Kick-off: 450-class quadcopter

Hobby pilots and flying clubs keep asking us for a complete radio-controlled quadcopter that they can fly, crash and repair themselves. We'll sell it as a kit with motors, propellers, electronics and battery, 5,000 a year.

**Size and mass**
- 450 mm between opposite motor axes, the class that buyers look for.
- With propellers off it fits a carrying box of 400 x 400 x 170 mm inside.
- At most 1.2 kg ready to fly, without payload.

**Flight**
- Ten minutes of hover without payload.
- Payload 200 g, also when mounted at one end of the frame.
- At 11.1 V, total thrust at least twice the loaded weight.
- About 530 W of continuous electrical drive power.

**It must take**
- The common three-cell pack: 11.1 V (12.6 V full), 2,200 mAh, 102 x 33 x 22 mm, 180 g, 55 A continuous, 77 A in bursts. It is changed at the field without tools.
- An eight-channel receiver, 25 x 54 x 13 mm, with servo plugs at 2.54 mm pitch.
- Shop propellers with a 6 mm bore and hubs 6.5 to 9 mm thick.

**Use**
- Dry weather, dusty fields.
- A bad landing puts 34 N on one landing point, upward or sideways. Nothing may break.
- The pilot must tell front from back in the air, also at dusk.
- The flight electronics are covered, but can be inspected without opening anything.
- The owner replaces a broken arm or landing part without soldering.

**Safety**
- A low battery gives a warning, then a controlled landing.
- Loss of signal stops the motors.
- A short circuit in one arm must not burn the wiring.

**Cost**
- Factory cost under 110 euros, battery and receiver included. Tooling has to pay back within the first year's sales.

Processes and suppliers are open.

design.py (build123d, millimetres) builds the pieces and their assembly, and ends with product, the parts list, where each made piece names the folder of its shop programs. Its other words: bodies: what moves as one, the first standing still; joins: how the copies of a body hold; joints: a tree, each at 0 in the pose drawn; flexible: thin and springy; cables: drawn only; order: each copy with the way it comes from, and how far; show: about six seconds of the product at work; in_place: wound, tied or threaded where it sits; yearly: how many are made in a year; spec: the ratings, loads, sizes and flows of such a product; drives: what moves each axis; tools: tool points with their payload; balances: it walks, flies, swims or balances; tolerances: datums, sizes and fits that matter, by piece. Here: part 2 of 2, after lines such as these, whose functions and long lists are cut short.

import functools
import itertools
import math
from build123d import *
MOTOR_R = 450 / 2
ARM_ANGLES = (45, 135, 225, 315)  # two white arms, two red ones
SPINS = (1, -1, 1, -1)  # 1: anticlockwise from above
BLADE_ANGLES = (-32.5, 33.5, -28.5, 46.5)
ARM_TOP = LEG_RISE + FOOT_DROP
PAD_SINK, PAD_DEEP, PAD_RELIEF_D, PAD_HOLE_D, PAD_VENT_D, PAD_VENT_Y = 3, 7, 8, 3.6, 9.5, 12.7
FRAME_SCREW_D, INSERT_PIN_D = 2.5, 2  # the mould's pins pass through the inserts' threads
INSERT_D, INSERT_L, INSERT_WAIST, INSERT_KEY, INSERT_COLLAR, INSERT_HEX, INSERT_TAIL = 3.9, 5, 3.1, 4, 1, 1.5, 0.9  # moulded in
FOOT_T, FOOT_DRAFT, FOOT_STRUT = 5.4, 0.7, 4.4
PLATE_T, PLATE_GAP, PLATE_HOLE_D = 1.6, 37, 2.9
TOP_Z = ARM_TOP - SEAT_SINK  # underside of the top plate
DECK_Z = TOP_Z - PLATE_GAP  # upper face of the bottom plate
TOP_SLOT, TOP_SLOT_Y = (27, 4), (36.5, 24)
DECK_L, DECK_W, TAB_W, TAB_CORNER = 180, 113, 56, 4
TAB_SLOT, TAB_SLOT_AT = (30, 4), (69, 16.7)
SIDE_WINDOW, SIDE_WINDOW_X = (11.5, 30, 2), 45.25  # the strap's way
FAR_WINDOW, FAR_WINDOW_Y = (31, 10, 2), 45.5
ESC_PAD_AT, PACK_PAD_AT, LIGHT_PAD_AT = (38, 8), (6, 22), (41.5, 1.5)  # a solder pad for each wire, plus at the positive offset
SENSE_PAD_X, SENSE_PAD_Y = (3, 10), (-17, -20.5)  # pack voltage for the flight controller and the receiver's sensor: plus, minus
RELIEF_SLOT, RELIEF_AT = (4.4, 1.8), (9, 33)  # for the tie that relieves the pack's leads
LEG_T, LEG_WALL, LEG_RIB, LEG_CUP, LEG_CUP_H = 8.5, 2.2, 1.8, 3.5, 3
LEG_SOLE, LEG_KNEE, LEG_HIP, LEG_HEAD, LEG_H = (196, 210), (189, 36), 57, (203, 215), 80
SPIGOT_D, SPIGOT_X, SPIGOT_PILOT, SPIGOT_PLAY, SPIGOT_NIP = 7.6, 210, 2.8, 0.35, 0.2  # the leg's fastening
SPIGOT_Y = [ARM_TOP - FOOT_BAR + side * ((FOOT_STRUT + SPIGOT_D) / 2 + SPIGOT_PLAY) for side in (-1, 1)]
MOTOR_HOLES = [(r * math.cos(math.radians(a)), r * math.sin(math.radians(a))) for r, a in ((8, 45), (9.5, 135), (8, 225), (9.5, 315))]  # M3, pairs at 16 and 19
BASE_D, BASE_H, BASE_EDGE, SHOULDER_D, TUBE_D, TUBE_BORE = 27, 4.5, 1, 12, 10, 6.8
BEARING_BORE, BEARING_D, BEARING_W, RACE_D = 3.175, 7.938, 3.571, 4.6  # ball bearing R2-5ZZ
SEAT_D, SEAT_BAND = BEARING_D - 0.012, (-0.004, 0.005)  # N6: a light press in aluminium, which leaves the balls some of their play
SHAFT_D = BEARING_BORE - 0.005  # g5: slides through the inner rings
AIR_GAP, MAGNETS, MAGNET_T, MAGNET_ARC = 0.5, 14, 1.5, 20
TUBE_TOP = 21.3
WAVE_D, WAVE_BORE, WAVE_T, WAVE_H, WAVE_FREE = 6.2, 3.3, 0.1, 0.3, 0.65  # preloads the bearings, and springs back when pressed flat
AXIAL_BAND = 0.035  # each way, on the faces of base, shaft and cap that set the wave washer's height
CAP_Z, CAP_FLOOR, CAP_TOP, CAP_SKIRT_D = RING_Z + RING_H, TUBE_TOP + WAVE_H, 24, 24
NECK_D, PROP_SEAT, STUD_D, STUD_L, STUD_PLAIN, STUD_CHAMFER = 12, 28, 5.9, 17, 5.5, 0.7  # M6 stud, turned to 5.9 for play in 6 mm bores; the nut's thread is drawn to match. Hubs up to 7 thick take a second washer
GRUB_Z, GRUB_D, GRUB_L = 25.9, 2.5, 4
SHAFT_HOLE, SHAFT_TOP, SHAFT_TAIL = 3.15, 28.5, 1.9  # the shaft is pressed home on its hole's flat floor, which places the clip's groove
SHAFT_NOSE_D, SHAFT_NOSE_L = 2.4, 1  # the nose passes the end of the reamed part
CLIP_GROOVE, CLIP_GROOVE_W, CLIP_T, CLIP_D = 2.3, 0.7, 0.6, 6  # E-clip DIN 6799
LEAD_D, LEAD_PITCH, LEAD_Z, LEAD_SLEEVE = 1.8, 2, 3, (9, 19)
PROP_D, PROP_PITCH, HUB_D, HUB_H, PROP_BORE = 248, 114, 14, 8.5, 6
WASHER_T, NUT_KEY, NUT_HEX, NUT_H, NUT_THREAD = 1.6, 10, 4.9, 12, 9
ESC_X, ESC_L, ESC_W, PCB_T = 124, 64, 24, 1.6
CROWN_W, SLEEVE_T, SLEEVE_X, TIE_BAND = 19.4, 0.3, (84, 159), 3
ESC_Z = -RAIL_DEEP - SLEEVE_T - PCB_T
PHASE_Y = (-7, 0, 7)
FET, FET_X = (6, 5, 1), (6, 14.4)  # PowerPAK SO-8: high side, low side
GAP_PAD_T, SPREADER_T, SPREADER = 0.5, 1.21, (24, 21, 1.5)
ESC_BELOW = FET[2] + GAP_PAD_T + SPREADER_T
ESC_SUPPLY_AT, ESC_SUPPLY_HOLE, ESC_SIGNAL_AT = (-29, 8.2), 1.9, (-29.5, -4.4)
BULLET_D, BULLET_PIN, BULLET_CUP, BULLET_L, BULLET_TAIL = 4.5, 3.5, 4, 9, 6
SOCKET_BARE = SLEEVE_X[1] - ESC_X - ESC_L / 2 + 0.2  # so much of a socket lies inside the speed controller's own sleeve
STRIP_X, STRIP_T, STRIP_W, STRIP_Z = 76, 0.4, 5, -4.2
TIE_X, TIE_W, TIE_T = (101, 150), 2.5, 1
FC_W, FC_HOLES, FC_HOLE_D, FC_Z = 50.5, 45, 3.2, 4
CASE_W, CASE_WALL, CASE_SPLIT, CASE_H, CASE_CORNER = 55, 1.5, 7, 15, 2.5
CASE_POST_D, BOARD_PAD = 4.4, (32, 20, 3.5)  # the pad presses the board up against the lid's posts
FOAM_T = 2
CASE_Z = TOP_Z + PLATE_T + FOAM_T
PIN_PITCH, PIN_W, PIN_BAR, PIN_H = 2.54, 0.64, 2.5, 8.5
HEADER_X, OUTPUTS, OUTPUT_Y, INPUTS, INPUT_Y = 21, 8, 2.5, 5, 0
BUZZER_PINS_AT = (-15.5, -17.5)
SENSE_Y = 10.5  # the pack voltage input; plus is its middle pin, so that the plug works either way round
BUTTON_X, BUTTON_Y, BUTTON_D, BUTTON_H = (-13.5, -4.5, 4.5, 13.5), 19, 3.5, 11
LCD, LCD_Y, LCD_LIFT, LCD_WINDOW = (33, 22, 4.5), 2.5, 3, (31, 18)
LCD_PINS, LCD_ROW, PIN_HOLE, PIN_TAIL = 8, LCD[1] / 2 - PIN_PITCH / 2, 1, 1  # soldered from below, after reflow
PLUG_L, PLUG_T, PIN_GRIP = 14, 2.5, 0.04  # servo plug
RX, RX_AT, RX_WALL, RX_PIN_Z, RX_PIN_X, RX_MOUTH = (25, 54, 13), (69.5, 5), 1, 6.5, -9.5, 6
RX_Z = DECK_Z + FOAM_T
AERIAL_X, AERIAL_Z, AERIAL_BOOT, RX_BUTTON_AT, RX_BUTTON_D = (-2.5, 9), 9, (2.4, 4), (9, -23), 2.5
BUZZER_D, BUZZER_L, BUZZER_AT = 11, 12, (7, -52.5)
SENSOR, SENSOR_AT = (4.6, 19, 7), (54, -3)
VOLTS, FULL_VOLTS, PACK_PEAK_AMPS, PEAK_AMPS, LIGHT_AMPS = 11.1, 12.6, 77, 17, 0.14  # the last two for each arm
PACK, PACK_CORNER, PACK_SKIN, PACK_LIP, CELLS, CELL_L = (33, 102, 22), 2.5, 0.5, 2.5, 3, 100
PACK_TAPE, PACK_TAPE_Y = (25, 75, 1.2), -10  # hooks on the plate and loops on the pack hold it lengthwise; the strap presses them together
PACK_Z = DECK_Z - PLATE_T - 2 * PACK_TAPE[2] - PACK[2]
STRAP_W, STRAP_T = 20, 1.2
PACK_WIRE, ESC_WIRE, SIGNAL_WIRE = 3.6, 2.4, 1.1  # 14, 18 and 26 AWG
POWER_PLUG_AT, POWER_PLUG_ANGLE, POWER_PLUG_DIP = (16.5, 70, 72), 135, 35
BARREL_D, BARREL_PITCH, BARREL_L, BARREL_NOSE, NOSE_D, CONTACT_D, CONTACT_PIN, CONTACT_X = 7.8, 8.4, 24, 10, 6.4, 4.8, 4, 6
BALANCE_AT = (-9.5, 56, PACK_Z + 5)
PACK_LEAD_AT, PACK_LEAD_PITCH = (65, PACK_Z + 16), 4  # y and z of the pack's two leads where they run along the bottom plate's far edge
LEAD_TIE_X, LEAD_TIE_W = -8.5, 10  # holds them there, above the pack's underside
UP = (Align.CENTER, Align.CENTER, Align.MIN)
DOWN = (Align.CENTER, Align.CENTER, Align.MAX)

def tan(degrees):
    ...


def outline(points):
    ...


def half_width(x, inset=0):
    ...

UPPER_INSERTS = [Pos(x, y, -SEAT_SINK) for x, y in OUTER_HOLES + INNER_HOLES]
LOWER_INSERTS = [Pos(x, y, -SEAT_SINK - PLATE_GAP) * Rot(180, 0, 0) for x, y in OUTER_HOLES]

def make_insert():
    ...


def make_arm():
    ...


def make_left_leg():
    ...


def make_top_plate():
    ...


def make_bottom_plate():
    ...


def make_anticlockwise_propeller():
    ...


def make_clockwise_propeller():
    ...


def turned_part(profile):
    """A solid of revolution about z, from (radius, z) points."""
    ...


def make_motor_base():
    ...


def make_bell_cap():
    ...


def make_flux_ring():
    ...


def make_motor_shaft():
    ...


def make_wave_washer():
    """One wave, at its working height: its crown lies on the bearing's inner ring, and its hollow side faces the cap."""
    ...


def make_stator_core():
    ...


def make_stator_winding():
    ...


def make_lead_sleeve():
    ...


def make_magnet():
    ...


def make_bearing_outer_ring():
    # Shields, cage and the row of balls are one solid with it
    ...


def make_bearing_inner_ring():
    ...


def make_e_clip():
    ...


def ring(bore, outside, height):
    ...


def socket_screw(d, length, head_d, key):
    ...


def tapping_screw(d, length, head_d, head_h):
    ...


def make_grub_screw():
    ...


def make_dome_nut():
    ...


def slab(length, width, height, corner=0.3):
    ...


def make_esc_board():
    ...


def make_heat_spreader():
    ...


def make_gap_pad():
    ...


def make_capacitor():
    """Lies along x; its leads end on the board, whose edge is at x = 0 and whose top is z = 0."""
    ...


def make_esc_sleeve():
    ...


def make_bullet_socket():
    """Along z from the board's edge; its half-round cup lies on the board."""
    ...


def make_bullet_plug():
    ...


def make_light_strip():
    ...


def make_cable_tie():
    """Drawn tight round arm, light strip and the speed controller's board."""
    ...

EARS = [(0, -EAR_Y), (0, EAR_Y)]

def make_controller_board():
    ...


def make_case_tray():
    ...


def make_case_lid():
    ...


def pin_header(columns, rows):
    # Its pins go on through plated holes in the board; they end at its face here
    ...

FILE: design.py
def servo_plug(ways):
    with BuildPart() as plug:
        add(slab(ways * PIN_PITCH, PLUG_T, PLUG_L))
        with GridLocations(PIN_PITCH, 0, ways, 1):
            Box(PIN_W, PIN_W - PIN_GRIP, PIN_H - PIN_BAR + 0.5, align=UP, mode=Mode.SUBTRACT)
        with Locations((0, 0, PLUG_L)), GridLocations(PIN_PITCH, 0, ways, 1):
            Box(1.8, 1.8, 3, align=DOWN, mode=Mode.SUBTRACT)
    return plug.part


def make_display():
    """Glass on its backlight, standing on two rails over the processor; its row of pins goes through the board."""
    with BuildPart() as display:
        Box(LCD[0], LCD[1], LCD_LIFT + LCD[2], align=UP)
        Box(LCD[0] - 2, LCD[1], LCD_LIFT, align=UP, mode=Mode.SUBTRACT)
        with Locations((0, 0, LCD_LIFT + LCD[2])):
            Box(*LCD_WINDOW, 0.3, align=DOWN, mode=Mode.SUBTRACT)
        with Locations((0, LCD_ROW)):
            Box(LCD_PINS * PIN_PITCH, PIN_PITCH, LCD_LIFT, align=UP)
            with GridLocations(PIN_PITCH, 0, LCD_PINS, 1):
                Box(PIN_W, PIN_W, PCB_T + PIN_TAIL, align=DOWN)
    return display.part


def make_button():
    with BuildPart() as button:
        add(slab(6, 6, 3.5))
        Cylinder(BUTTON_D / 2, BUTTON_H, align=UP)
        chamfer(button.edges().sort_by(Axis.Z)[-1], 0.3)
    return button.part


def make_board_pad():
    return slab(*BOARD_PAD, 3)


def make_controller_pad():
    return slab(38, 38, FOAM_T, 3)


# ================================================================ Receiver, buzzer
def make_receiver_case():
    width, length, height = RX
    with BuildPart() as case:
        add(slab(*RX, 1.5))
        chamfer(case.edges().group_by(Axis.Z)[-1], 0.6)
        with Locations((0, -RX_WALL, RX_WALL)):
            Box(width - 2 * RX_WALL, length, height - 2 * RX_WALL, align=UP, mode=Mode.SUBTRACT)
        with Locations((width / 2 - 2.5, length / 2 - 9, height)):
            Box(5, 11, RX_WALL, align=DOWN, mode=Mode.SUBTRACT)  # the telemetry port's opening
        with Locations((*RX_BUTTON_AT, height)):
            Cylinder(RX_BUTTON_D / 2, RX_WALL, align=DOWN, mode=Mode.SUBTRACT)  # over the binding button
        with Locations(*[Pos(x, length / 2 - RX_WALL, AERIAL_Z) * Rot(-90, 0, 0) for x in AERIAL_X]):  # the aerials' boots
            Cylinder(AERIAL_BOOT[0] / 2, RX_WALL + AERIAL_BOOT[1], align=UP)
            Cylinder(SIGNAL_WIRE / 2 + 0.05, RX_WALL + AERIAL_BOOT[1], align=UP, mode=Mode.SUBTRACT)
    return case.part


def make_receiver_board():
    width, length, height = RX
    with BuildPart() as board:
        with Locations((0, RX_MOUTH / 2 - RX_WALL / 2, RX_WALL)):
            Box(width - 2 * RX_WALL, length - RX_MOUTH - RX_WALL, PCB_T, align=UP)
        with Locations((0, 8, RX_WALL + PCB_T)):
            Box(14, 18, 2.5, align=UP)  # radio under its screen
        with Locations((width / 2 - 3.6, length / 2 - 9, RX_WALL + PCB_T)):
            Box(4, 10, height - 2 * RX_WALL - PCB_T, align=UP)  # telemetry port
        with Locations(Pos(RX_PIN_X + 3.5 * PIN_PITCH, RX_MOUTH + PIN_BAR - length / 2, RX_PIN_Z) * Rot(90, 0, 0)):
            add(pin_header(8, 3))
        with Locations((0, RX_MOUTH + PIN_BAR / 2 - length / 2, RX_WALL)):
            Box(width - 2 * RX_WALL, PIN_BAR, 3, align=UP)
    return board.part


def make_receiver_pad():
    return slab(22, 28, FOAM_T, 3)


def make_buzzer():
    """Lies on a flat of its sleeve."""
    with BuildPart() as buzzer:
        with Locations(Pos(0, 0, BUZZER_D / 2 - 0.4) * Rot(0, 90, 0)):
            Cylinder(BUZZER_D / 2, BUZZER_L)
            fillet(buzzer.edges().filter_by(GeomType.CIRCLE), 0.8)
            with Locations((0, 0, BUZZER_L / 2)):
                Cylinder(1, 2, align=DOWN, mode=Mode.SUBTRACT)  # sound hole
        split(bisect_by=Plane.XY)
    return buzzer.part


# ================================================================ Pack
def make_pack_sleeve():
    with BuildPart() as sleeve:
        with BuildSketch(Plane.XZ):
            with Locations((0, PACK[2] / 2)):
                RectangleRounded(PACK[0], PACK[2], PACK_CORNER)
                RectangleRounded(PACK[0] - 2 * PACK_LIP, PACK[2] - 2 * PACK_LIP, 1, mode=Mode.SUBTRACT)  # it is shrunk over the cells' ends
        extrude(amount=PACK[1] / 2, both=True)
        with BuildSketch(Plane.XZ):
            with Locations((0, PACK[2] / 2)):
                RectangleRounded(PACK[0] - 2 * PACK_SKIN, PACK[2] - 2 * PACK_SKIN, PACK_CORNER - PACK_SKIN)
        extrude(amount=CELL_L / 2, both=True, mode=Mode.SUBTRACT)
    return sleeve.part


def make_pack_cells():
    """Three pouch cells, taped face to face."""
    thickness = (PACK[2] - 2 * PACK_SKIN) / CELLS
    with BuildPart() as cells:
        with BuildSketch(Plane.XZ):
            with Locations((0, PACK[2] / 2)), GridLocations(0, thickness, 1, CELLS):
                RectangleRounded(PACK[0] - 2 * PACK_SKIN, thickness, PACK_CORNER - PACK_SKIN)
        extrude(amount=CELL_L / 2, both=True)
    return cells.part


def make_relief_tie():
    """Drawn tight over the pack's leads and through the bottom plate, whose upper face is z = 0."""
    edge, top = RELIEF_AT[0] - RELIEF_SLOT[1] / 2, PACK_WIRE + 0.1
    half = [(edge, -PLATE_T), (edge, top - 1), (edge - 1, top)]
    inside = outline(half + [(-x, z) for x, z in reversed(half)])
    with BuildPart() as tie:
        with BuildSketch(Plane.XZ):
            add(inside)
            offset(amount=TIE_T)
            add(inside, mode=Mode.SUBTRACT)
        extrude(amount=TIE_W / 2, both=True)
        with Locations((0, 0, top)):
            add(slab(5, 4.7, 3.8, 1))  # ratchet head
    return tie.part


def make_strap():
    edge = SIDE_WINDOW_X - SIDE_WINDOW[0] / 2
    half = [(edge, DECK_Z), (edge, DECK_Z - PLATE_T), (PACK[0] / 2 - 0.3, PACK_Z + 0.7), (PACK[0] / 2 - 2, PACK_Z)]
    inside = outline(half + [(-x, z) for x, z in reversed(half)])
    with BuildPart() as strap:
        with BuildSketch(Plane.XZ):
            add(inside)
            offset(amount=STRAP_T)
            with Locations((0, PACK_Z - STRAP_T)):
                Rectangle(PACK[0] - 6, 2 * STRAP_T)  # where hooks lie on loops
            add(inside, mode=Mode.SUBTRACT)
        extrude(amount=STRAP_W / 2, both=True)
    return strap.part


def make_lead_tie():
    """Looped through the bottom plate's far window, round the plate's edge and the pack's leads."""
    back, (y, z), reach = FAR_WINDOW_Y + FAR_WINDOW[1] / 2, PACK_LEAD_AT, PACK_WIRE / 2 + 0.1
    near, far = y - PACK_LEAD_PITCH / 2 - reach, y + PACK_LEAD_PITCH / 2 + reach
    inside = outline([(back, DECK_Z - PLATE_T), (near, z - reach), (far, z - reach), (far, z + reach), (DECK_W / 2, DECK_Z), (back, DECK_Z)])
    with BuildPart() as tie:
        with BuildSketch(Plane.YZ.offset(LEAD_TIE_X)):
            add(inside)
            offset(amount=TIE_T)
            add(inside, mode=Mode.SUBTRACT)
        extrude(amount=LEAD_TIE_W / 2, both=True)
    return tie.part


def make_power_plug_shroud():
    """Along z from the wires' end. Two alike mate: each one's nose enters the other's barrel."""
    r, step = BARREL_D / 2, BARREL_L - BARREL_NOSE
    with BuildPart() as shroud:
        with Locations((0, 0, step / 2)):
            Box(3, BARREL_PITCH - CONTACT_D - 1, step)
        with Locations((0, BARREL_PITCH / 2)):
            add(turned_part([(CONTACT_D / 2, 0), (r, 0), (r, BARREL_L), (NOSE_D / 2, BARREL_L), (NOSE_D / 2, step), (CONTACT_D / 2, step)]))
        with Locations((0, -BARREL_PITCH / 2)):
            add(turned_part([(CONTACT_D / 2, 0), (r, 0), (r, step), (NOSE_D / 2, step), (NOSE_D / 2, BARREL_L), (CONTACT_D / 2, BARREL_L)]))
    return shroud.part


def make_power_pin():
    step = BARREL_L - BARREL_NOSE
    return turned_part([(0, CONTACT_X), (CONTACT_D / 2, CONTACT_X), (CONTACT_D / 2, step), (CONTACT_PIN / 2, step), (CONTACT_PIN / 2, BARREL_L - 2), (1, BARREL_L - 1), (0, BARREL_L - 1)])


def make_power_socket():
    step = BARREL_L - BARREL_NOSE
    return turned_part([(0, CONTACT_X), (CONTACT_D / 2, CONTACT_X), (CONTACT_D / 2, BARREL_L), (CONTACT_PIN / 2, BARREL_L), (CONTACT_PIN / 2, step), (0, step)])


# ================================================================ Places
ARMS = [Pos(0, 0, ARM_TOP) * Rot(0, 0, angle) for angle in ARM_ANGLES]
STATORS = [arm * Pos(MOTOR_R, 0, -PAD_SINK) for arm in ARMS]
ROTORS = [stator * Rot(0, 0, blade - angle) for stator, blade, angle in zip(STATORS, BLADE_ANGLES, ARM_ANGLES)]
ESCS = [arm * Pos(ESC_X, 0, ESC_Z) for arm in ARMS]
LEGS = [arm * Pos(0, FOOT_T / 2, -PAD_DEEP) * Rot(-FOOT_DRAFT, 0, 0) * Pos(0, 0, PAD_DEEP - ARM_TOP) * Rot(90, 0, 0) for arm in ARMS]
LEG_WASHERS = [arm * Pos(SPIGOT_X, -FOOT_T / 2, -PAD_DEEP) * Rot(FOOT_DRAFT, 0, 0) * Pos(0, 0, y + PAD_DEEP - ARM_TOP) * Rot(90, 0, 0) for arm in ARMS for y in SPIGOT_Y]
BULLETS = [esc * Pos(ESC_L / 2, y, PCB_T) * Rot(0, 90, 0) for esc in ESCS for y in PHASE_Y]
SPREADER_X = sum(FET_X) / 2
CASE = Pos(0, 0, CASE_Z)
FC_TOP = CASE * Pos(0, 0, FC_Z + PCB_T)
RECEIVER = Pos(*RX_AT, RX_Z)
OUTPUT_PLUGS = [FC_TOP * Pos(-HEADER_X, OUTPUT_Y + (k - (OUTPUTS - 1) / 2) * PIN_PITCH, PIN_BAR) for k in range(len(ARMS))]
INPUT_PLUGS = [FC_TOP * Pos(HEADER_X, INPUT_Y - (k - (INPUTS - 1) / 2) * PIN_PITCH, PIN_BAR) for k in range(INPUTS)]
RX_PLUGS = [RECEIVER * Pos(RX_PIN_X + k * PIN_PITCH, RX_MOUTH - RX[1] / 2, RX_PIN_Z) * Rot(90, 0, 0) * Rot(0, 0, 90) for k in range(INPUTS)]
SENSE_PLUG = FC_TOP * Pos(HEADER_X, SENSE_Y, PIN_BAR)
BUZZER_PLUG = FC_TOP * Pos(*BUZZER_PINS_AT, PIN_BAR) * Rot(0, 0, 90)
POWER_PLUGS = [Pos(*POWER_PLUG_AT) * Rot(0, 0, POWER_PLUG_ANGLE) * Rot(0, 90 + POWER_PLUG_DIP, 0) * mate for mate in (Pos(), Pos(0, 0, 2 * BARREL_L - BARREL_NOSE) * Rot(180, 0, 0))]
BALANCE_PLUG = Pos(*BALANCE_AT) * Rot(-90, 0, 0)


# ================================================================ Wiring
def at(place, *point):
    return (place * Pos(*point)).position


def wires(d, colours, corners, across=None, across_end=None):
    """Cores side by side along straight runs with rounded corners; across is the way they lie at the start, across_end at the end."""
    corners = [Vector(corner) for corner in corners]
    radius = 3.15 * d + (len(colours) - 1) * d / 2
    way = (corners[1] - corners[0]).normalized()
    side = Vector(across or (0, 0, 0))
    stations = [(corners[0], way, side)]
    for corner, after in zip(corners[1:], corners[2:]):
        onward = (after - corner).normalized()
        bend, axis = way.get_angle(onward), way.cross(onward).normalized()
        entry = corner - way * radius * tan(bend / 2)
        inward = axis.cross(way) * radius
        steps = math.ceil(bend / 50)
        for step in range(steps + 1):
            turn = lambda v: v.rotate(Axis((0, 0, 0), axis), bend * step / steps)
            stations.append((entry + inward - turn(inward), turn(way), turn(side)))
        way, side = onward, stations[-1][2]
    stations.append((corners[-1], way, side))
    twist = side.get_signed_angle(Vector(across_end), way) if across_end else 0
    runs = [0]
    for a, b in zip(stations, stations[1:]):
        runs.append(runs[-1] + (b[0] - a[0]).length)
    return [{"d": d, "finish": f"{colour} plastic", "through": [
        ["frame", [round(v, 2) for v in point + side.rotate(Axis((0, 0, 0), way), twist * run / runs[-1]) * d * (k - (len(colours) - 1) / 2)], [round(v, 3) for v in way]]
        for (point, way, side), run in zip(stations, runs)]} for k, colour in enumerate(colours)]


SERVO = ("black", "red", "white")
ARCH_Z = -25  # where the signal leads pass the post's arch
PHASE_LEADS = {  # by the sense of spin: each lead's colour, its socket (0, 1, 2: phase A, B, C), and how far it sags on the way there
    1: (("yellow", 0, 6), ("red", 1, 6), ("black", 2, 6)),
    -1: (("yellow", 0, 6), ("red", 2, 4), ("black", 1, 14))}


def arm_wires(arm, spin):
    """Supply, phases and light strip of one arm. A clockwise motor has its red and black leads crossed."""
    floor, board = DECK_Z - ARM_TOP, ESC_Z + PCB_T
    on_arm = lambda *corners: [at(arm, *corner) for corner in corners]
    out = []
    for side, colour in ((1, "red"), (-1, "black")):
        low, high, y = floor + ESC_WIRE / 2 + 0.1, board + ESC_WIRE / 2 + 0.1, side * ESC_SUPPLY_AT[1]
        out += wires(ESC_WIRE, [colour], on_arm((ESC_PAD_AT[0], side * ESC_PAD_AT[1], low), (47, side * 5.4, low), (62, side * 5.4, low), (64, side * 5.4, high), (80, y, high), (ESC_X + ESC_SUPPLY_AT[0], y, high)))
        step = side * SIGNAL_WIRE / 2
        out += wires(SIGNAL_WIRE, [colour], on_arm(
            (STRIP_X + 0.2, -half_width(STRIP_X) - 0.8, STRIP_Z - step), (71.5 + step, -17.5, STRIP_Z - step), (71.5 + step, -17.5, floor + 2.5), (71.5 + step, step, floor + 2.5),
            (48, step, floor + 2.5), (LIGHT_PAD_AT[0], side * LIGHT_PAD_AT[1], floor + 0.7)))
    for k, (colour, phase, sag) in enumerate(PHASE_LEADS[spin]):
        y, exit_z = (k - 1) * LEAD_PITCH, LEAD_Z - PAD_SINK
        out += wires(LEAD_D, [colour], on_arm(
            (MOTOR_R - LEAD_SLEEVE[0], y, exit_z), (MOTOR_R - LEAD_SLEEVE[1] - 1.2, y, exit_z), (201.6, y + 0.6, exit_z + 1.2), (187.5, y + 6, 3.4), (187, y + 6, board - sag),
            (175, PHASE_Y[phase], board), (ESC_X + ESC_L / 2 + BULLET_L + BULLET_TAIL - 3, PHASE_Y[phase], board)))
    return out


def signal_wires():
    """Speed controllers to the flight controller's outputs, receiver and pack voltage to its inputs, and the buzzer."""
    out, crest = [], CASE_Z + 30
    low = ARM_TOP + ARCH_Z
    to_outputs = {  # arm: its way from the post to above its plug
        3: [(18, -18, low + 3), (-52, 4, low + 3), (-52, 4, crest - 6), (-36, -6.4, crest + 1)],
        0: [(18, 18, low), (-52, 8, low), (-52, 8, crest - 5), (-36, -3.8, crest + 2)],
        2: [(-24, -24, low), (-32, 5, low + 10), (-32, 5, crest - 1)],
        1: [(-26, 26, low), (-32, 9, low + 10), (-32, 9, crest)]}
    for plug, (k, way) in zip(OUTPUT_PLUGS, to_outputs.items()):
        pad = (ESC_X + ESC_SIGNAL_AT[0], ESC_SIGNAL_AT[1], ESC_Z - 0.7)
        along = [at(ARMS[k], *corner) for corner in (pad, (SLEEVE_X[0] - 4, *pad[1:]), (69, 0, ARCH_Z), (46, 0, ARCH_Z))]
        mouth = at(plug, 0, 0, PLUG_L - 1)
        if k != 3:
            along.pop()
        out += wires(SIGNAL_WIRE, SERVO, along + way + [(mouth.X, mouth.Y, way[-1][2]), mouth], at(ARMS[k], 0, 1, 0) - ARMS[k].position, (1, 0, 0))
    for k, (start, end) in enumerate(zip(RX_PLUGS, INPUT_PLUGS)):
        tail, mouth = at(start, 0, 0, PLUG_L - 1), at(end, 0, 0, PLUG_L - 1)
        lane, y, rise = (2 - k) * 1.25, -43.5 - 1.3 * k, 9 - 4.5 * k
        way = [tail, (tail.X, y, tail.Z), (lane * math.sqrt(2) - y, y, tail.Z), at(ARMS[3], 40 - 1.2 * k, lane, tail.Z - ARM_TOP)]
        way += [(52 - 1.8 * k, -4, 78 + k), (53.5 - 1.8 * k, 19 - 2 * k, 84), (32, rise, 87)] if k < 3 else [(38, -10, 74), (32, rise, 82)] if k == 3 else [(32, rise, 78)]
        out += wires(SIGNAL_WIRE, SERVO, way + [(32, rise, crest), (mouth.X, mouth.Y, crest), mouth], (0, 0, 1), (-1, 0, 0))
    for k, (colour, y) in enumerate(zip(("red", "black"), SENSE_PAD_Y)):
        mouth, lane = at(SENSE_PLUG, k * PIN_PITCH, 0, PLUG_L - 1), 32.5 - 1.3 * k
        way = [(SENSE_PAD_X[0], y, DECK_Z + 0.7), (SENSE_PAD_X[0] + 5, y + 3, DECK_Z + 6 + 1.3 * k), (lane, SENSE_Y + 0.7, DECK_Z + 6 + 1.3 * k), (lane, SENSE_Y + 0.7, crest - 1.3 * k)]
        out += wires(SIGNAL_WIRE, [colour], way + [(mouth.X, mouth.Y, crest - 1.3 * k), mouth])
    mouth, ear = at(BUZZER_PLUG, 0, 0, PLUG_L - 1), (BUZZER_AT[0] - BUZZER_L / 2, BUZZER_AT[1], DECK_Z + 5)
    out += wires(0.9, ("black", "red"), [mouth, (mouth.X, mouth.Y, crest - 2), (-14, -33, crest - 8), (3, -38.5, CASE_Z + 7), (3, -TOP_SLOT_Y[0], CASE_Z), (3, -TOP_SLOT_Y[0], 90),
                                         (-17, -42, 72), (-11, *ear[1:]), ear], (0, 1, 0), (0, 1, 0))
    return out


def pack_wires():
    """Pack to plug to the bottom plate's pads, and the balance lead."""
    out, end, (lead_y, lead_z) = [], CELL_L / 2, PACK_LEAD_AT
    for side, colour in ((1, "red"), (-1, "black")):
        barrel, low = -side * BARREL_PITCH / 2, DECK_Z + PACK_WIRE / 2 + 0.1
        step = side * PACK_LEAD_PITCH / 2
        pad_x, tab_x, y = side * PACK_PAD_AT[0], 9 - step, lead_y - step
        out += wires(PACK_WIRE, [colour], [at(POWER_PLUGS[0], 0, barrel, CONTACT_X), at(POWER_PLUGS[0], 0, barrel, -15), (pad_x, 43, low), (pad_x, PACK_PAD_AT[1], low)])
        turn = at(POWER_PLUGS[1], 0, -barrel, -17 - 3 * side)  # red runs outside black
        out += wires(PACK_WIRE, [colour], [at(POWER_PLUGS[1], 0, -barrel, CONTACT_X), turn, (-51.5 - 5.5 * side, y, lead_z), (tab_x, y, lead_z), (tab_x, end, lead_z)])
    for k, colour in enumerate(("black", "blue", "yellow", "red")):
        mouth = at(BALANCE_PLUG, (k - 1.5) * 2.5, 0, 0)
        out += wires(SIGNAL_WIRE, [colour], [(mouth.X, end, mouth.Z), mouth])
    return out


def receiver_wires():
    """Two aerials, and the voltage sensor between the plate's pads and the telemetry port."""
    back, z, sensor_end = RX_AT[1] + RX[1] / 2, RX_Z + AERIAL_Z, SENSOR_AT[1] + SENSOR[1] / 2
    left, right = (RX_AT[0] + x for x in AERIAL_X)
    out = wires(SIGNAL_WIRE, ["light grey"], [(left, back, z), (left, 72, z), at(ARMS[0], 135, 2, -25), at(ARMS[0], TIE_X[1], -18, -18), at(ARMS[0], 191, -22, -13)])
    out += wires(SIGNAL_WIRE, ["light grey"], [(right, back, z), (right, 46, z), (80, 60, z + 2), (106, 68, z + 2)])
    port = at(RECEIVER, RX[0] / 2 - 3, RX[1] / 2 - 9, RX[2] - RX_WALL)
    out += wires(SIGNAL_WIRE, ["brown"], [(55, sensor_end, DECK_Z + 5), (55, back + 4, DECK_Z + 5), (port.X + 2, back + 4, DECK_Z + 5), (port.X + 2, back + 4, port.Z + 5), port + Vector(0, 0, 5), port])
    for k, (colour, y) in enumerate(zip(("red", "black"), SENSE_PAD_Y)):
        x, lane, z = 53 + 1.5 * k, SENSE_PAD_Y[0] - 1.3 * k, DECK_Z + 3.5
        out += wires(SIGNAL_WIRE, [colour], [(x, sensor_end - SENSOR[1], z), (x, lane, z), (SENSE_PAD_X[1] + 10, lane, z), (SENSE_PAD_X[1], y, DECK_Z + 0.7)])
    return out


if __name__ == "__main__":
    arm, leg, top_plate, bottom_plate = make_arm(), make_left_leg(), make_top_plate(), make_bottom_plate()
    base, cap, flux_ring, shaft = make_motor_base(), make_bell_cap(), make_flux_ring(), make_motor_shaft()
    core, winding, lead_sleeve, magnet, e_clip, grub = make_stator_core(), make_stator_winding(), make_lead_sleeve(), make_magnet(), make_e_clip(), make_grub_screw()
    outer_ring, inner_ring, wave_washer = make_bearing_outer_ring(), make_bearing_inner_ring(), make_wave_washer()
    anticlockwise, clockwise, prop_washer, nut = make_anticlockwise_propeller(), make_clockwise_propeller(), ring(6.4, 12, WASHER_T), make_dome_nut()
    insert, frame_screw, motor_screw = make_insert(), socket_screw(FRAME_SCREW_D, 6, 4.5, 2), socket_screw(3, 8, 5.5, 2.5)
    leg_washer, leg_screw, case_screw = ring(4.3, 12, 1), tapping_screw(3.5, 13, 6.6, 2.9), tapping_screw(2.9, 13, 5.5, 2.4)
    esc_board, transistor, gap_pad, spreader, capacitor, esc_sleeve = make_esc_board(), slab(*FET), make_gap_pad(), make_heat_spreader(), make_capacitor(), make_esc_sleeve()
    socket, bullet = make_bullet_socket(), make_bullet_plug()
    socket_sleeve, plug_sleeve = (ring(BULLET_D, BULLET_D + 2 * SLEEVE_T, length) for length in (BULLET_L - SOCKET_BARE, BULLET_TAIL + 2))
    strip, tie, button, plug, pack_tape = make_light_strip(), make_cable_tie(), make_button(), servo_plug(3), slab(*PACK_TAPE)
    shroud, power_pin, power_socket = make_power_plug_shroud(), make_power_pin(), make_power_socket()
    bearings = [stator * Pos(0, 0, z) for stator in STATORS for z in (0, TUBE_TOP - BEARING_W)]
    upper_holes, lower_holes = ([place * seat for place in ARMS for seat in seats] for seats in (UPPER_INSERTS, LOWER_INSERTS))
    poles = [place * Rot(0, 0, 360 * k / MAGNETS) for place in ROTORS for k in range(MAGNETS)]
    assembly = Compound(children=[
        Pos(0, 0, DECK_Z - PLATE_T) * bottom_plate,  # Bottom plate-1
        Pos(0, 0, TOP_Z) * top_plate,  # Top plate-1
        *[place * arm for place in ARMS[:2]],  # White arm
        *[place * arm for place in ARMS[2:]],  # Red arm
        *[place * insert for place in upper_holes + lower_holes],  # Insert
        *[place * Pos(0, 0, PLATE_T) * frame_screw for place in upper_holes + lower_holes],  # Frame screw
        *[place * leg for place in LEGS],  # Left leg
        *[place * leg_washer for place in LEG_WASHERS],  # Leg washer
        *[place * Pos(0, 0, 1) * leg_screw for place in LEG_WASHERS],  # Leg screw
        *[place * strip for place in ARMS[:2]],  # White light strip
        *[place * strip for place in ARMS[2:]],  # Red light strip
        *[place * Pos(x, 0, 0) * tie for place in ARMS for x in TIE_X],  # Cable tie
        *[place * base for place in STATORS],  # Motor base
        *[place * Pos(x, y, PAD_SINK - PAD_DEEP) * Rot(180, 0, 0) * motor_screw for place in STATORS for x, y in MOTOR_HOLES],  # Motor screw
        *[place * core for place in STATORS],  # Stator core
        *[place * winding for place in STATORS],  # Stator winding
        *[place * lead_sleeve for place in STATORS],  # Lead sleeve
        *[place * outer_ring for place in bearings],  # Bearing outer ring
        *[place * inner_ring for place in bearings],  # Bearing inner ring
        *[place * shaft for place in ROTORS],  # Motor shaft
        *[place * Pos(0, 0, -CLIP_T) * e_clip for place in ROTORS],  # E-clip
        *[place * Pos(0, 0, TUBE_TOP) * wave_washer for place in ROTORS],  # Wave washer
        *[place * cap for place in ROTORS],  # Bell cap
        *[place * Pos(SHAFT_D / 2 + GRUB_L, 0, GRUB_Z) * Rot(0, 90, 0) * grub for place in ROTORS],  # Grub screw
        *[place * flux_ring for place in ROTORS],  # Flux ring
        *[place * magnet for place in poles[0::2]],  # North magnet
        *[place * magnet for place in poles[1::2]],  # South magnet
        *[place * Pos(0, 0, PROP_SEAT + HUB_H / 2) * anticlockwise for place in ROTORS[0::2]],  # Anticlockwise propeller
        *[place * Pos(0, 0, PROP_SEAT + HUB_H / 2) * clockwise for place in ROTORS[1::2]],  # Clockwise propeller
        *[place * Pos(0, 0, PROP_SEAT + HUB_H) * prop_washer for place in ROTORS],  # Propeller washer
        *[place * Pos(0, 0, PROP_SEAT + HUB_H + WASHER_T) * nut for place in ROTORS],  # Propeller nut
        *[place * esc_board for place in ESCS],  # Speed controller board
        *[place * Pos(FET_X[0], y, -FET[2]) * transistor for place in ESCS for y in PHASE_Y],  # High-side transistor
        *[place * Pos(FET_X[1], y, -FET[2]) * transistor for place in ESCS for y in PHASE_Y],  # Low-side transistor
        *[place * Pos(SPREADER_X, 0, -FET[2] - GAP_PAD_T) * gap_pad for place in ESCS],  # Gap pad
        *[place * Pos(SPREADER_X, 0, -ESC_BELOW) * spreader for place in ESCS],  # Heat spreader
        *[place * Pos(-ESC_L / 2, 0, PCB_T) * capacitor for place in ESCS],  # Capacitor
        *[place * esc_sleeve for place in ESCS],  # Speed controller sleeve
        *[place * socket for place in BULLETS],  # Bullet socket
        *[place * bullet for place in BULLETS],  # Bullet plug
        *[place * Pos(0, 0, SOCKET_BARE) * socket_sleeve for place in BULLETS],  # Socket sleeve
        *[place * Pos(0, 0, BULLET_L) * plug_sleeve for place in BULLETS],  # Plug sleeve
        Pos(0, 0, CASE_Z - FOAM_T) * make_controller_pad(),  # Controller pad-1
        CASE * make_case_tray(),  # Case tray-1
        CASE * Pos(0, 0, CASE_WALL) * make_board_pad(),  # Board pad-1
        CASE * make_case_lid(),  # Case lid-1
        *[CASE * Pos(x, y, CASE_H) * case_screw for x, y in EARS],  # Case screw
        CASE * Pos(0, 0, FC_Z) * make_controller_board(),  # Flight controller board-1
        FC_TOP * Pos(0, LCD_Y, 0) * make_display(),  # Display-1
        *[FC_TOP * Pos(x, BUTTON_Y, 0) * button for x in BUTTON_X],  # Button
        FC_TOP * Pos(-HEADER_X, OUTPUT_Y, 0) * pin_header(3, OUTPUTS),  # Output header-1
        FC_TOP * Pos(HEADER_X, INPUT_Y, 0) * pin_header(3, INPUTS),  # Input header-1
        FC_TOP * Pos(*BUZZER_PINS_AT, 0) * pin_header(1, 2),  # Buzzer header-1
        FC_TOP * Pos(HEADER_X, SENSE_Y, 0) * pin_header(3, 1),  # Sense header-1
        *[place * plug for place in OUTPUT_PLUGS + INPUT_PLUGS + RX_PLUGS],  # Servo plug
        SENSE_PLUG * plug,  # Sense plug-1
        BUZZER_PLUG * servo_plug(2),  # Buzzer plug-1
        Pos(*BUZZER_AT, DECK_Z) * make_buzzer(),  # Buzzer-1
        Pos(RX_AT[0], 0, DECK_Z) * make_receiver_pad(),  # Receiver pad-1
        RECEIVER * make_receiver_case(),  # Receiver case-1
        RECEIVER * make_receiver_board(),  # Receiver board-1
        Pos(*SENSOR_AT, DECK_Z) * slab(*SENSOR, 1.5),  # Voltage sensor-1
        Pos(0, PACK_TAPE_Y, DECK_Z - PLATE_T - PACK_TAPE[2]) * pack_tape,  # Hook tape-1
        Pos(0, PACK_TAPE_Y, PACK_Z + PACK[2]) * pack_tape,  # Loop tape-1
        Pos(0, RELIEF_AT[1], DECK_Z) * make_relief_tie(),  # Relief tie-1
        Pos(0, 0, PACK_Z) * make_pack_sleeve(),  # Pack sleeve-1
        Pos(0, 0, PACK_Z) * make_pack_cells(),  # Pack cells-1
        make_strap(),  # Strap-1
        make_lead_tie(),  # Lead tie-1
        *[place * shroud for place in POWER_PLUGS],  # Power plug shroud
        *[place * Pos(0, BARREL_PITCH / 2, 0) * power_pin for place in POWER_PLUGS],  # Power pin
        *[place * Pos(0, -BARREL_PITCH / 2, 0) * power_socket for place in POWER_PLUGS],  # Power socket
        BALANCE_PLUG * slab(12.3, 4, 7.5),  # Balance plug-1
    ])


# ================================================================ Product
ROTOR_NAMES = ("far right rotor", "far left rotor", "near left rotor", "near right rotor")
ARM_COPIES = ("White arm-1", "White arm-2", "Red arm-1", "Red arm-2")
STRIP_COPIES = ("White light strip-1", "White light strip-2", "Red light strip-1", "Red light strip-2")
PROP_COPIES = ("Anticlockwise propeller-1", "Clockwise propeller-1", "Anticlockwise propeller-2", "Clockwise propeller-2")
FOUR = range(len(ARMS))


def copies(name, k=0, each=1, after=0):
    """The copies of a piece that belong to arm k."""
    return [f"{name}-{after + k * each + n + 1}" for n in range(each)]


def one(name, k):
    return f"{name}-{k + 1}"


def magnets(k):
    return copies("North magnet", k, MAGNETS // 2) + copies("South magnet", k, MAGNETS // 2)


def inserts(k):
    return copies("Insert", k, len(UPPER_INSERTS)) + copies("Insert", k, len(LOWER_INSERTS), len(ARMS) * len(UPPER_INSERTS))


def rotor_copies(k):
    singles = ("Bell cap", "Flux ring", "Motor shaft", "Grub screw", "Wave washer", "E-clip", "Propeller washer", "Propeller nut")
    return [one(name, k) for name in singles] + [PROP_COPIES[k]] + magnets(k) + copies("Bearing inner ring", k, 2)


def transistors(k):
    return copies("High-side transistor", k, 3) + copies("Low-side transistor", k, 3)


def arm_joins(k):
    arm, board = ARM_COPIES[k], one("Speed controller board", k)
    join = lambda names, other, how: [[name, other, how] for name in names]
    return [
        *[[arm, insert, "overmould"] for insert in inserts(k)],
        *join([STRIP_COPIES[k]], arm, "glue"),
        *join(copies("Cable tie", k, 2), arm, "tie"),
        *join(copies("Cable tie", k, 2), one("Speed controller sleeve", k), "tie"),
        *join(copies("Bearing outer ring", k, 2), one("Motor base", k), "press"),
        *join(copies("Stator core", k), one("Motor base", k), "glue"),
        *join(copies("Bell cap", k), one("Motor shaft", k), "press"),
        *join(copies("E-clip", k), one("Motor shaft", k), "snap"),
        *join(copies("Flux ring", k), one("Bell cap", k), "press"),
        *join(magnets(k), one("Flux ring", k), "glue"),  # the finished bell is balanced with a dab of putty
        *join(transistors(k) + copies("Capacitor", k) + copies("Bullet socket", k, 3), board, "solder"),
        *join(transistors(k) + copies("Heat spreader", k), one("Gap pad", k), "glue"),
        *join(copies("Heat spreader", k), one("Speed controller sleeve", k), "glue"),
        *[[plug, socket, "press"] for plug, socket in zip(copies("Bullet plug", k, 3), copies("Bullet socket", k, 3))],  # sprung contacts, plugged by hand
        *[[sleeve, half, "crimp"] for name, contact in (("Plug sleeve", "Bullet plug"), ("Socket sleeve", "Bullet socket"))  # shrunk on by heat
          for sleeve, half in zip(copies(name, k, 3), copies(contact, k, 3))]]


def put(names, way=None, travel=30, place=Pos()):
    step = {"put": [names] if isinstance(names, str) else names}
    return step | ({"from": [round(v, 4) for v in at(place, *way) - place.position], "travel": travel} if way else {})


ABOVE, BELOW = (0, 0, 1), (0, 0, -1)

def arm_steps(k):
    """Motor, arm and speed controller, each built aside."""
    bearings = list(zip(copies("Bearing outer ring", k, 2), copies("Bearing inner ring", k, 2)))
    arm = ARMS[k]
    return [
        {"group": f"bell {k + 1}", "steps": [
            put(copies("Bell cap", k)), put(copies("Motor shaft", k), BELOW), put(copies("Grub screw", k), (1, 0, 0), 15, ROTORS[k]), put(copies("Flux ring", k), BELOW),
            put(copies("North magnet", k, MAGNETS // 2), BELOW), put(copies("South magnet", k, MAGNETS // 2), BELOW), put(copies("Wave washer", k), BELOW)]},
        {"group": f"motor {k + 1}", "steps": [
            put(copies("Motor base", k)), put(list(bearings[0]), BELOW, 10), put(list(bearings[1]), ABOVE, 10),
            put(copies("Stator core", k) + copies("Stator winding", k) + copies("Lead sleeve", k), ABOVE), put(f"@bell {k + 1}", ABOVE), put(copies("E-clip", k), (-1, 0, 0), 20, ROTORS[k])]},
        {"group": f"speed controller {k + 1}", "steps": [
            put(copies("Speed controller board", k)), put(transistors(k), BELOW, 10), put(copies("Capacitor", k) + copies("Bullet socket", k, 3), ABOVE, 10),
            put(copies("Gap pad", k), BELOW, 10), put(copies("Heat spreader", k), BELOW, 10), put(copies("Speed controller sleeve", k)) | {"in_place": "shrunk"},
            put(copies("Socket sleeve", k, 3), (1, 0, 0), 10, arm)]},
        {"group": f"arm {k + 1}", "steps": [
            put(inserts(k)), put(ARM_COPIES[k], ABOVE),  # moulded round its inserts
            put(f"@motor {k + 1}", ABOVE), put(copies("Motor screw", k, 4), BELOW, 60),
            put(copies("Left leg", k), (0, 1, 0), 30, arm), put(copies("Leg washer", k, 2), (0, -1, 0), 30, arm), put(copies("Leg screw", k, 2), (0, -1, 0), 30, arm)]}]


def wiring_steps(k):
    """What is already soldered to the bottom plate by its leads is fixed to the arm once that stands there."""
    arm = ARMS[k]
    return [
        put(STRIP_COPIES[k]) | {"in_place": "wound"},  # bent round the arm's edge and stuck on
        put(f"@speed controller {k + 1}", BELOW, 25), put(copies("Cable tie", k, 2)) | {"in_place": "tied"},
        put(copies("Bullet plug", k, 3), (1, 0, 0), 10, arm), put(copies("Plug sleeve", k, 3), (1, 0, 0), 15, arm)]


def bought(name, material, finish, grams, **more):
    return {"bought": name, "material": material, "finish": finish, "grams": grams, **more}


CONTROLLER_PARTS = ["Display-1", "Output header-1", "Input header-1", "Sense header-1", "Buzzer header-1", *copies("Button", 0, len(BUTTON_X))]
STATOR_UNIT = "wound stator 2212 for a brushless outrunner motor, 12 teeth, 1000 KV, 12 A, with three leads"
MAGNET_UNIT = "arc magnet N42SH, R13 x 20 deg x 12 x 1.5, nickel plated, magnetised radially"
BEARING_UNIT = "ball bearing R2-5ZZ, 3.175 x 7.938 x 3.571, shielded, radial play MC5"
RECEIVER_UNIT = "radio receiver 2.4 GHz, 8 channels, 5 V 0.1 A, with failsafe, in a clear case"
PACK_UNIT = "lithium polymer battery pack 3S 11.1 V 2200 mAh 25 C, 35 C in bursts, with balance lead"
POWER_PLUG_UNIT = "shrouded 4 mm bullet connector, two poles, 70 A"
NYLON, ALUMINIUM = "PA6-GF30", "aluminium 6061-T6"
RATED_TORQUE, PEAK_TORQUE, TOP_RPM = 0.11, 0.15, 8300  # N m at 12 A and at 17 A; full throttle at 11.1 V
THRUST, KNOCK = 9.7, 34  # N: one rotor on a full pack; 3 g of the loaded aircraft on one leg


def spin(*turns):
    return {name: 360 * sense * n for name, sense, n in zip(ROTOR_NAMES, SPINS, turns)}


product = {
    "name": "Aerosky 450 quadcopter",
    "yearly": 5000,
    "pieces": {
        "White arm": {"folder": "arm", "material": NYLON, "finish": "#eceadb plastic"},
        "Red arm": {"folder": "arm", "material": NYLON, "finish": "#dc4668 plastic"},
        "Left leg": {"folder": "left_leg", "material": NYLON, "finish": "black plastic"},
        "Top plate": {"folder": "top_plate", "material": "FR4", "finish": "black plastic"},
        "Bottom plate": {"folder": "bottom_plate", "material": "FR4", "finish": "black plastic"},
        "Anticlockwise propeller": {"folder": "anticlockwise_propeller", "material": NYLON, "finish": "#858b8f plastic"},
        "Clockwise propeller": {"folder": "clockwise_propeller", "material": NYLON, "finish": "#858b8f plastic"},
        "Motor base": {"folder": "motor_base", "material": ALUMINIUM, "finish": "red anodised"},
        "Bell cap": {"folder": "bell_cap", "material": ALUMINIUM, "finish": "red anodised", "threads": [
            {"male": True, "d": STUD_D, "pitch": 1, "from": [0, 0, PROP_SEAT + STUD_L], "to": [0, 0, PROP_SEAT + STUD_PLAIN]}]},
        "Flux ring": {"folder": "flux_ring", "material": "mild steel S235", "finish": "black paint"},
        "Motor shaft": {"folder": "motor_shaft", "material": "stainless steel 420", "finish": "stainless steel"},
        "Speed controller board": {"folder": "speed_controller_board", "material": "FR4", "finish": "red plastic"},
        "Heat spreader": {"folder": "heat_spreader", "material": "aluminium 5052-H32", "finish": "aluminium"},
        "Flight controller board": {"folder": "flight_controller_board", "material": "FR4", "finish": "#2f6b4a plastic"},
        "Case tray": {"folder": "case_tray", "material": "PC", "finish": "clear"},
        "Case lid": {"folder": "case_lid", "material": "PC", "finish": "clear"},
        "Controller pad": {"folder": "controller_pad", "material": "foam", "finish": "black foam"},
        "Board pad": {"folder": "board_pad", "material": "foam", "finish": "black foam"},
        "Receiver pad": {"folder": "receiver_pad", "material": "foam", "finish": "black foam"},
        "Insert": bought("brass insert for moulding in, M2.5 x 5, grooved, hexagon 4", "brass", "brass", 0.25, threads=[
            {"male": False, "d": FRAME_SCREW_D, "pitch": 0.45, "from": [0, 0, 0], "to": [0, 0, -INSERT_L]}]),
        # Frame, motor and grub screws go in with thread locker
        "Frame screw": {"bought": "ISO4762 M2.5x6", "finish": "stainless steel"},
        "Motor screw": {"bought": "ISO4762 M3x8", "finish": "stainless steel"},
        "Grub screw": {"bought": "ISO4026 M2.5x4"},
        "Leg screw": {"bought": "TAPPING 3.5x13"},
        "Case screw": {"bought": "TAPPING 2.9x13"},
        "Propeller washer": {"bought": "ISO7089 M6", "finish": "chrome"},
        "Propeller nut": bought("self-locking dome nut DIN 986 M6, with nylon insert", "steel", "chrome", 4, threads=[
            {"male": False, "d": STUD_D, "pitch": 1, "from": [0, 0, 0], "to": [0, 0, NUT_THREAD]}]),
        "E-clip": {"bought": "DIN6799 2.3", "flexible": True},
        "Leg washer": bought("large or penny washer ISO7093 M4, 12 x 1, zinc steel", "steel", "zinc steel", 0.8),
        "Wave washer": bought(f"wave spring washer for a miniature bearing, one wave, {WAVE_D} x {WAVE_BORE} x {WAVE_T}, free height {WAVE_FREE}, 3 N at {WAVE_H}", "spring steel", "bright steel", 0.017, flexible=True),
        "Bearing outer ring": bought(BEARING_UNIT, "bearing steel", "steel", 0.5),
        "Bearing inner ring": bought(BEARING_UNIT, "bearing steel", "steel", 0.2),
        "Stator core": bought(STATOR_UNIT, "electrical steel", "steel", 15),
        "Stator winding": bought(STATOR_UNIT, "copper", "copper", 10),
        "Lead sleeve": bought(STATOR_UNIT, "rubber", "black rubber", 0.1),
        "North magnet": bought(f"{MAGNET_UNIT}, north pole inside", "neodymium", "nickel", 0.58),
        "South magnet": bought(f"{MAGNET_UNIT}, south pole inside", "neodymium", "nickel", 0.58),
        "High-side transistor": bought("P-channel MOSFET Si7141DP, 20 V 60 A, PowerPAK SO-8", "epoxy on copper", "black plastic", 0.1),
        "Low-side transistor": bought("N-channel MOSFET Si7336ADP, 30 V 30 A, PowerPAK SO-8", "epoxy on copper", "black plastic", 0.1),
        "Capacitor": bought("electrolytic capacitor 220 uF 25 V, low ESR, 6.3 x 11", "aluminium", "#14505a plastic", 0.6),
        "Gap pad": bought("thermal pad 24 x 21 x 0.5, self-adhesive, 3 W/mK", "silicone", "light blue rubber", 0.6),
        "Speed controller sleeve": bought("clear heat-shrink sleeve, adhesive lined, 32 flat x 75", "polyolefin", "clear", 1.7, flexible=True),
        "Bullet socket": bought("bullet connector socket 3.5 mm, 30 A", "brass", "gold", 0.8),
        "Bullet plug": bought("bullet connector plug 3.5 mm, 30 A", "brass", "gold", 1.1),
        "Socket sleeve": bought("heat-shrink sleeve 6 x 6", "polyolefin", "black plastic", 0.04, flexible=True),
        "Plug sleeve": bought("heat-shrink sleeve 6 x 8", "polyolefin", "black plastic", 0.05, flexible=True),
        "White light strip": bought("LED strip 12 V 1.7 W, 21 white lamps, 5 wide, self-adhesive", "polyimide", "white plastic", 2.5, flexible=True),
        "Red light strip": bought("LED strip 12 V 1.7 W, 21 red lamps, 5 wide, self-adhesive", "polyimide", "red plastic", 2.5, flexible=True),
        "Cable tie": bought("cable tie 2.5 x 160, nylon, 80 N", "pa66", "natural white nylon", 0.35, flexible=True),
        "Relief tie": bought("cable tie 2.5 x 100, nylon, 80 N", "pa66", "black nylon", 0.2, flexible=True),
        "Display": bought("graphic LCD module 128 x 64, 3.3 V, with backlight, 8 pins at 2.54 mm", "glass", "#747c78 plastic", 5),
        "Button": bought("tactile switch 6 x 6 x 11, surface mount, 1.6 N", "pa6", "light grey plastic", 0.35),
        "Output header": bought("pin header 3x8, 2.54 mm pitch, straight", "pbt and brass", "black plastic", 1.6),
        "Input header": bought("pin header 3x5, 2.54 mm pitch, straight", "pbt and brass", "black plastic", 1),
        "Buzzer header": bought("two-pin header for the buzzer, 2.54 mm pitch, 3 A", "pbt and brass", "black plastic", 0.13),
        "Sense header": bought("three-pin header for the pack voltage, 2.54 mm pitch, 3 A", "pbt and brass", "black plastic", 0.2),
        "Servo plug": bought("servo plug, 3 poles at 2.54 mm, 3 A", "pa66", "black plastic", 0.4),
        "Sense plug": bought("crimp plug, 3 poles at 2.54 mm, two of them wired, 3 A", "pa66", "black plastic", 0.4),
        "Buzzer plug": bought("crimp plug, 2 poles at 2.54 mm, 3 A", "pa66", "red plastic", 0.3),
        "Buzzer": bought("buzzer 5 V 30 mA, in a sleeve, with leads", "pbt", "black plastic", 2),
        "Receiver case": bought(RECEIVER_UNIT, "PC", "clear", 4.9),
        "Receiver board": bought(RECEIVER_UNIT, "FR4", "#3a342e plastic", 8.2),
        "Voltage sensor": bought("pack voltage sensor, divider 1:4, in a sleeve", "FR4", "#ddd2ae plastic", 1),
        "Pack sleeve": bought(PACK_UNIT, "PVC", "#a6dc6e plastic", 7),
        "Pack cells": bought(PACK_UNIT, "lithium polymer pouch", "aluminium", 162),
        "Balance plug": bought("JST XH plug, 4 poles", "pa66", "white plastic", 0.4),
        "Hook tape": bought("hook tape, self-adhesive, 25 x 75, 8 N/cm2 in shear", "nylon webbing", "black fabric", 0.9),
        "Loop tape": bought("loop tape, self-adhesive, 25 x 75", "nylon webbing", "black fabric", 0.9),
        "Strap": bought("hook and loop strap 20 x 250", "nylon webbing", "black fabric", 4, flexible=True),
        "Lead tie": bought("hook and loop tie 10 x 75", "nylon webbing", "black fabric", 0.6, flexible=True),
        "Power plug shroud": bought(POWER_PLUG_UNIT, "pa66", "#c0303c plastic", 1.3),
        "Power pin": bought(POWER_PLUG_UNIT, "brass", "gold", 1.8),
        "Power socket": bought(POWER_PLUG_UNIT, "brass", "gold", 1.5),
    },
    "bodies": {"frame": ["Bottom plate-1"], **{name: rotor_copies(k) for k, name in enumerate(ROTOR_NAMES)}},
    "joins": [
        *[join for k in FOUR for join in arm_joins(k)],
        *[[name, "Controller pad-1", "glue"] for name in ("Top plate-1", "Case tray-1")], ["Board pad-1", "Case tray-1", "glue"],
        *[[name, "Flight controller board-1", "solder"] for name in CONTROLLER_PARTS],
        # The plugs hold on their pins by sprung contacts and pull off by hand
        *[[name, "Output header-1", "press"] for name in copies("Servo plug", 0, 4)],
        *[[name, "Input header-1", "press"] for name in copies("Servo plug", 0, INPUTS, 4)],
        *[[name, "Receiver board-1", "press"] for name in copies("Servo plug", 1, INPUTS, 4)],
        ["Buzzer plug-1", "Buzzer header-1", "press"], ["Sense plug-1", "Sense header-1", "press"],
        *[[name, "Bottom plate-1", "glue"] for name in ("Buzzer-1", "Receiver pad-1", "Voltage sensor-1", "Hook tape-1")],
        ["Receiver case-1", "Receiver pad-1", "glue"], ["Loop tape-1", "Pack sleeve-1", "glue"],
        ["Strap-1", "Bottom plate-1", "tie"], ["Strap-1", "Pack sleeve-1", "tie"],  # closed by hook and loop
        ["Relief tie-1", "Bottom plate-1", "tie"], ["Lead tie-1", "Bottom plate-1", "tie"],
        ["Power plug shroud-1", "Power plug shroud-2", "press"],  # their sprung contacts hold them
    ],
    "joints": [{"name": name, "type": "hinge", "on": "frame", "moves": name, "at": list(STATORS[k].position), "axis": [0, 0, 1]} for k, name in enumerate(ROTOR_NAMES)],
    "drives": [{"joint": name, "by": [one("Stator core", k), one("Flux ring", k)], "rated": RATED_TORQUE, "peak": PEAK_TORQUE, "speed": TOP_RPM * 6, "brake": False} for k, name in enumerate(ROTOR_NAMES)],
    "tools": [{"on": "Bottom plate-1", "at": [-TAB_SLOT_AT[0], 0, DECK_Z], "payload_kg": 0.2}],
    "balances": True,
    # Rail 11.1 V (12.6 V full): 10 A in hover, 48 A at the motors' rating, 68 A at full throttle on a full pack.
    #   From the pack (55 A, 77 A in bursts) by 14 AWG wire and the 70 A plug to the bottom plate's copper.
    #   Each motor, 12 A and 17 A at most: a 30 A fuse on the plate, 18 AWG wire, its 20 A speed controller, three phase leads with 3.5 mm bullets.
    #   Yellow, red and black go to phases A, B and C on the anticlockwise motors, and to A, C and B on the clockwise ones.
    #   Each light strip, 0.14 A: a 0.5 A resettable fuse on the plate, and two thin wires.
    #   The flight controller's pack voltage input and the receiver's voltage sensor, 2 mA: a fifth such fuse, and two thin wires each.
    #   The fuses lie between the plates
    # Rail 5 V, 0.2 A, from the converter of the near right speed controller by its servo lead to the flight controller's first output.
    #   Receiver, 0.1 A: five servo leads to the inputs. Buzzer, 30 mA: red wire to 5 V, black wire to a transistor on the flight controller.
    #   Speed controllers' commands: four servo leads from the outputs. Voltage sensor: one lead to the receiver's telemetry port.
    # Rail 3.3 V, 30 mA, from the flight controller's regulator: gyro and accelerometer chip, display.
    # The pack has no protection circuit of its own, and no speed controller cuts out by itself. The flight controller measures the pack:
    #   under 10.5 V it sounds the buzzer, and after 5 s under 9.6 V it lowers the thrust of all four rotors together, to land.
    # Commutation, stabilising and that descent are the processors' firmware, which is loaded at the boards' test pads and isn't part of this design
    # There is no brake or encoder: the speed controllers read the idle phase. Disarming or loss of signal stops the motors; the plug cuts all power.
    "cables": [*[wire for place, sense in zip(ARMS, SPINS) for wire in arm_wires(place, sense)], *signal_wires(), *pack_wires(), *receiver_wires()],
    "order": [
        *[step for k in FOUR for step in arm_steps(k)],
        {"group": "flight controller", "steps": [
            put("Flight controller board-1"), put(CONTROLLER_PARTS, ABOVE, 15)]},
        {"group": "case", "steps": [put("Case tray-1"), put("Board pad-1", ABOVE), put("@flight controller", ABOVE), put("Case lid-1", ABOVE), put(copies("Case screw", 0, 2), ABOVE)]},
        # All supply leads are soldered first, while the bottom plate lies bare; speed controllers and light strips then hang on them
        put("Bottom plate-1"), put("Relief tie-1") | {"in_place": "tied"}, put("Hook tape-1", BELOW), put(["Receiver pad-1", "Voltage sensor-1", "Buzzer-1"], ABOVE), put(["Receiver case-1", "Receiver board-1"], ABOVE),
        *[put(name, (0, -1, 0), 15) for name in copies("Servo plug", 1, INPUTS, 4)],
        *[step for k in FOUR for step in (put(f"@arm {k + 1}", ABOVE, 100), put(copies("Frame screw", k, 2, 16), BELOW), *wiring_steps(k))],
        put("Top plate-1", ABOVE, 60), put(copies("Frame screw", 0, 16), ABOVE), put("Controller pad-1", ABOVE), put("@case", ABOVE),
        *[put(name, ABOVE, 20) for name in copies("Servo plug", 0, 4 + INPUTS) + ["Buzzer plug-1", "Sense plug-1"]],
        put(list(PROP_COPIES), ABOVE), put(copies("Propeller washer", 0, 4), ABOVE), put(copies("Propeller nut", 0, 4), ABOVE),
        {"group": "pack", "steps": [put(["Pack sleeve-1", "Pack cells-1"]), put("Loop tape-1", ABOVE)]},
        put("@pack", BELOW), put("Strap-1") | {"in_place": "threaded"}, put("Balance plug-1", (0, 1, 0)),
        *[put([one(name, k) for name in ("Power plug shroud", "Power pin", "Power socket")], (0, 0, 1), 30, POWER_PLUGS[0]) for k in range(2)],
        put("Lead tie-1") | {"in_place": "tied"},
    ],
    "show": [
        {"light": True, "seconds": 0.5},
        {"move": spin(1, 1, 1, 1), "seconds": 1.2},
        {"move": spin(6, 6, 6, 6), "seconds": 1.6, "steady": True},
        {"move": spin(11, 11, 9, 9), "seconds": 1.2, "steady": True},
        {"move": spin(14, 16, 12, 14), "seconds": 1.2, "steady": True},
        {"move": spin(15, 17, 13, 15), "seconds": 0.8},
    ],
    "tolerances": {
        "Motor base": {"features": [
            *[{"at": [SEAT_D / 2, 0, z], "size": list(SEAT_BAND)} for z in (BEARING_W / 2, TUBE_TOP - BEARING_W / 2)],
            *[{"at": [(SEAT_D + TUBE_BORE) / 4, 0, z], "place": AXIAL_BAND} for z in (BEARING_W, TUBE_TOP - BEARING_W)]]},
        "Motor shaft": {"features": [{"at": [SHAFT_NOSE_D / 4, 0, SHAFT_TOP], "place": AXIAL_BAND}]},
        "Bell cap": {"features": [{"at": [SHAFT_NOSE_D / 4, 0, SHAFT_TOP], "place": AXIAL_BAND}, {"at": [WAVE_D / 2, 0, CAP_FLOOR], "place": AXIAL_BAND}]}},
    "spec": {
        "grams": 1000, "volts": VOLTS, "watts": 530, "run_hours": 0.17,
        "loads": [  # the four arms are alike
            *[{"on": "Left leg-1", "newtons": KNOCK, "way": list(at(ARMS[0], *way) - ARMS[0].position), "at": list(at(LEGS[0], sum(LEG_SOLE) / 2, 1, LEG_T / 2))} for way in ((0, 1, 0), ABOVE)],
            {"on": "Motor base-1", "newtons": THRUST, "way": [0, 0, 1], "at": list(STATORS[0].position)}]},
}
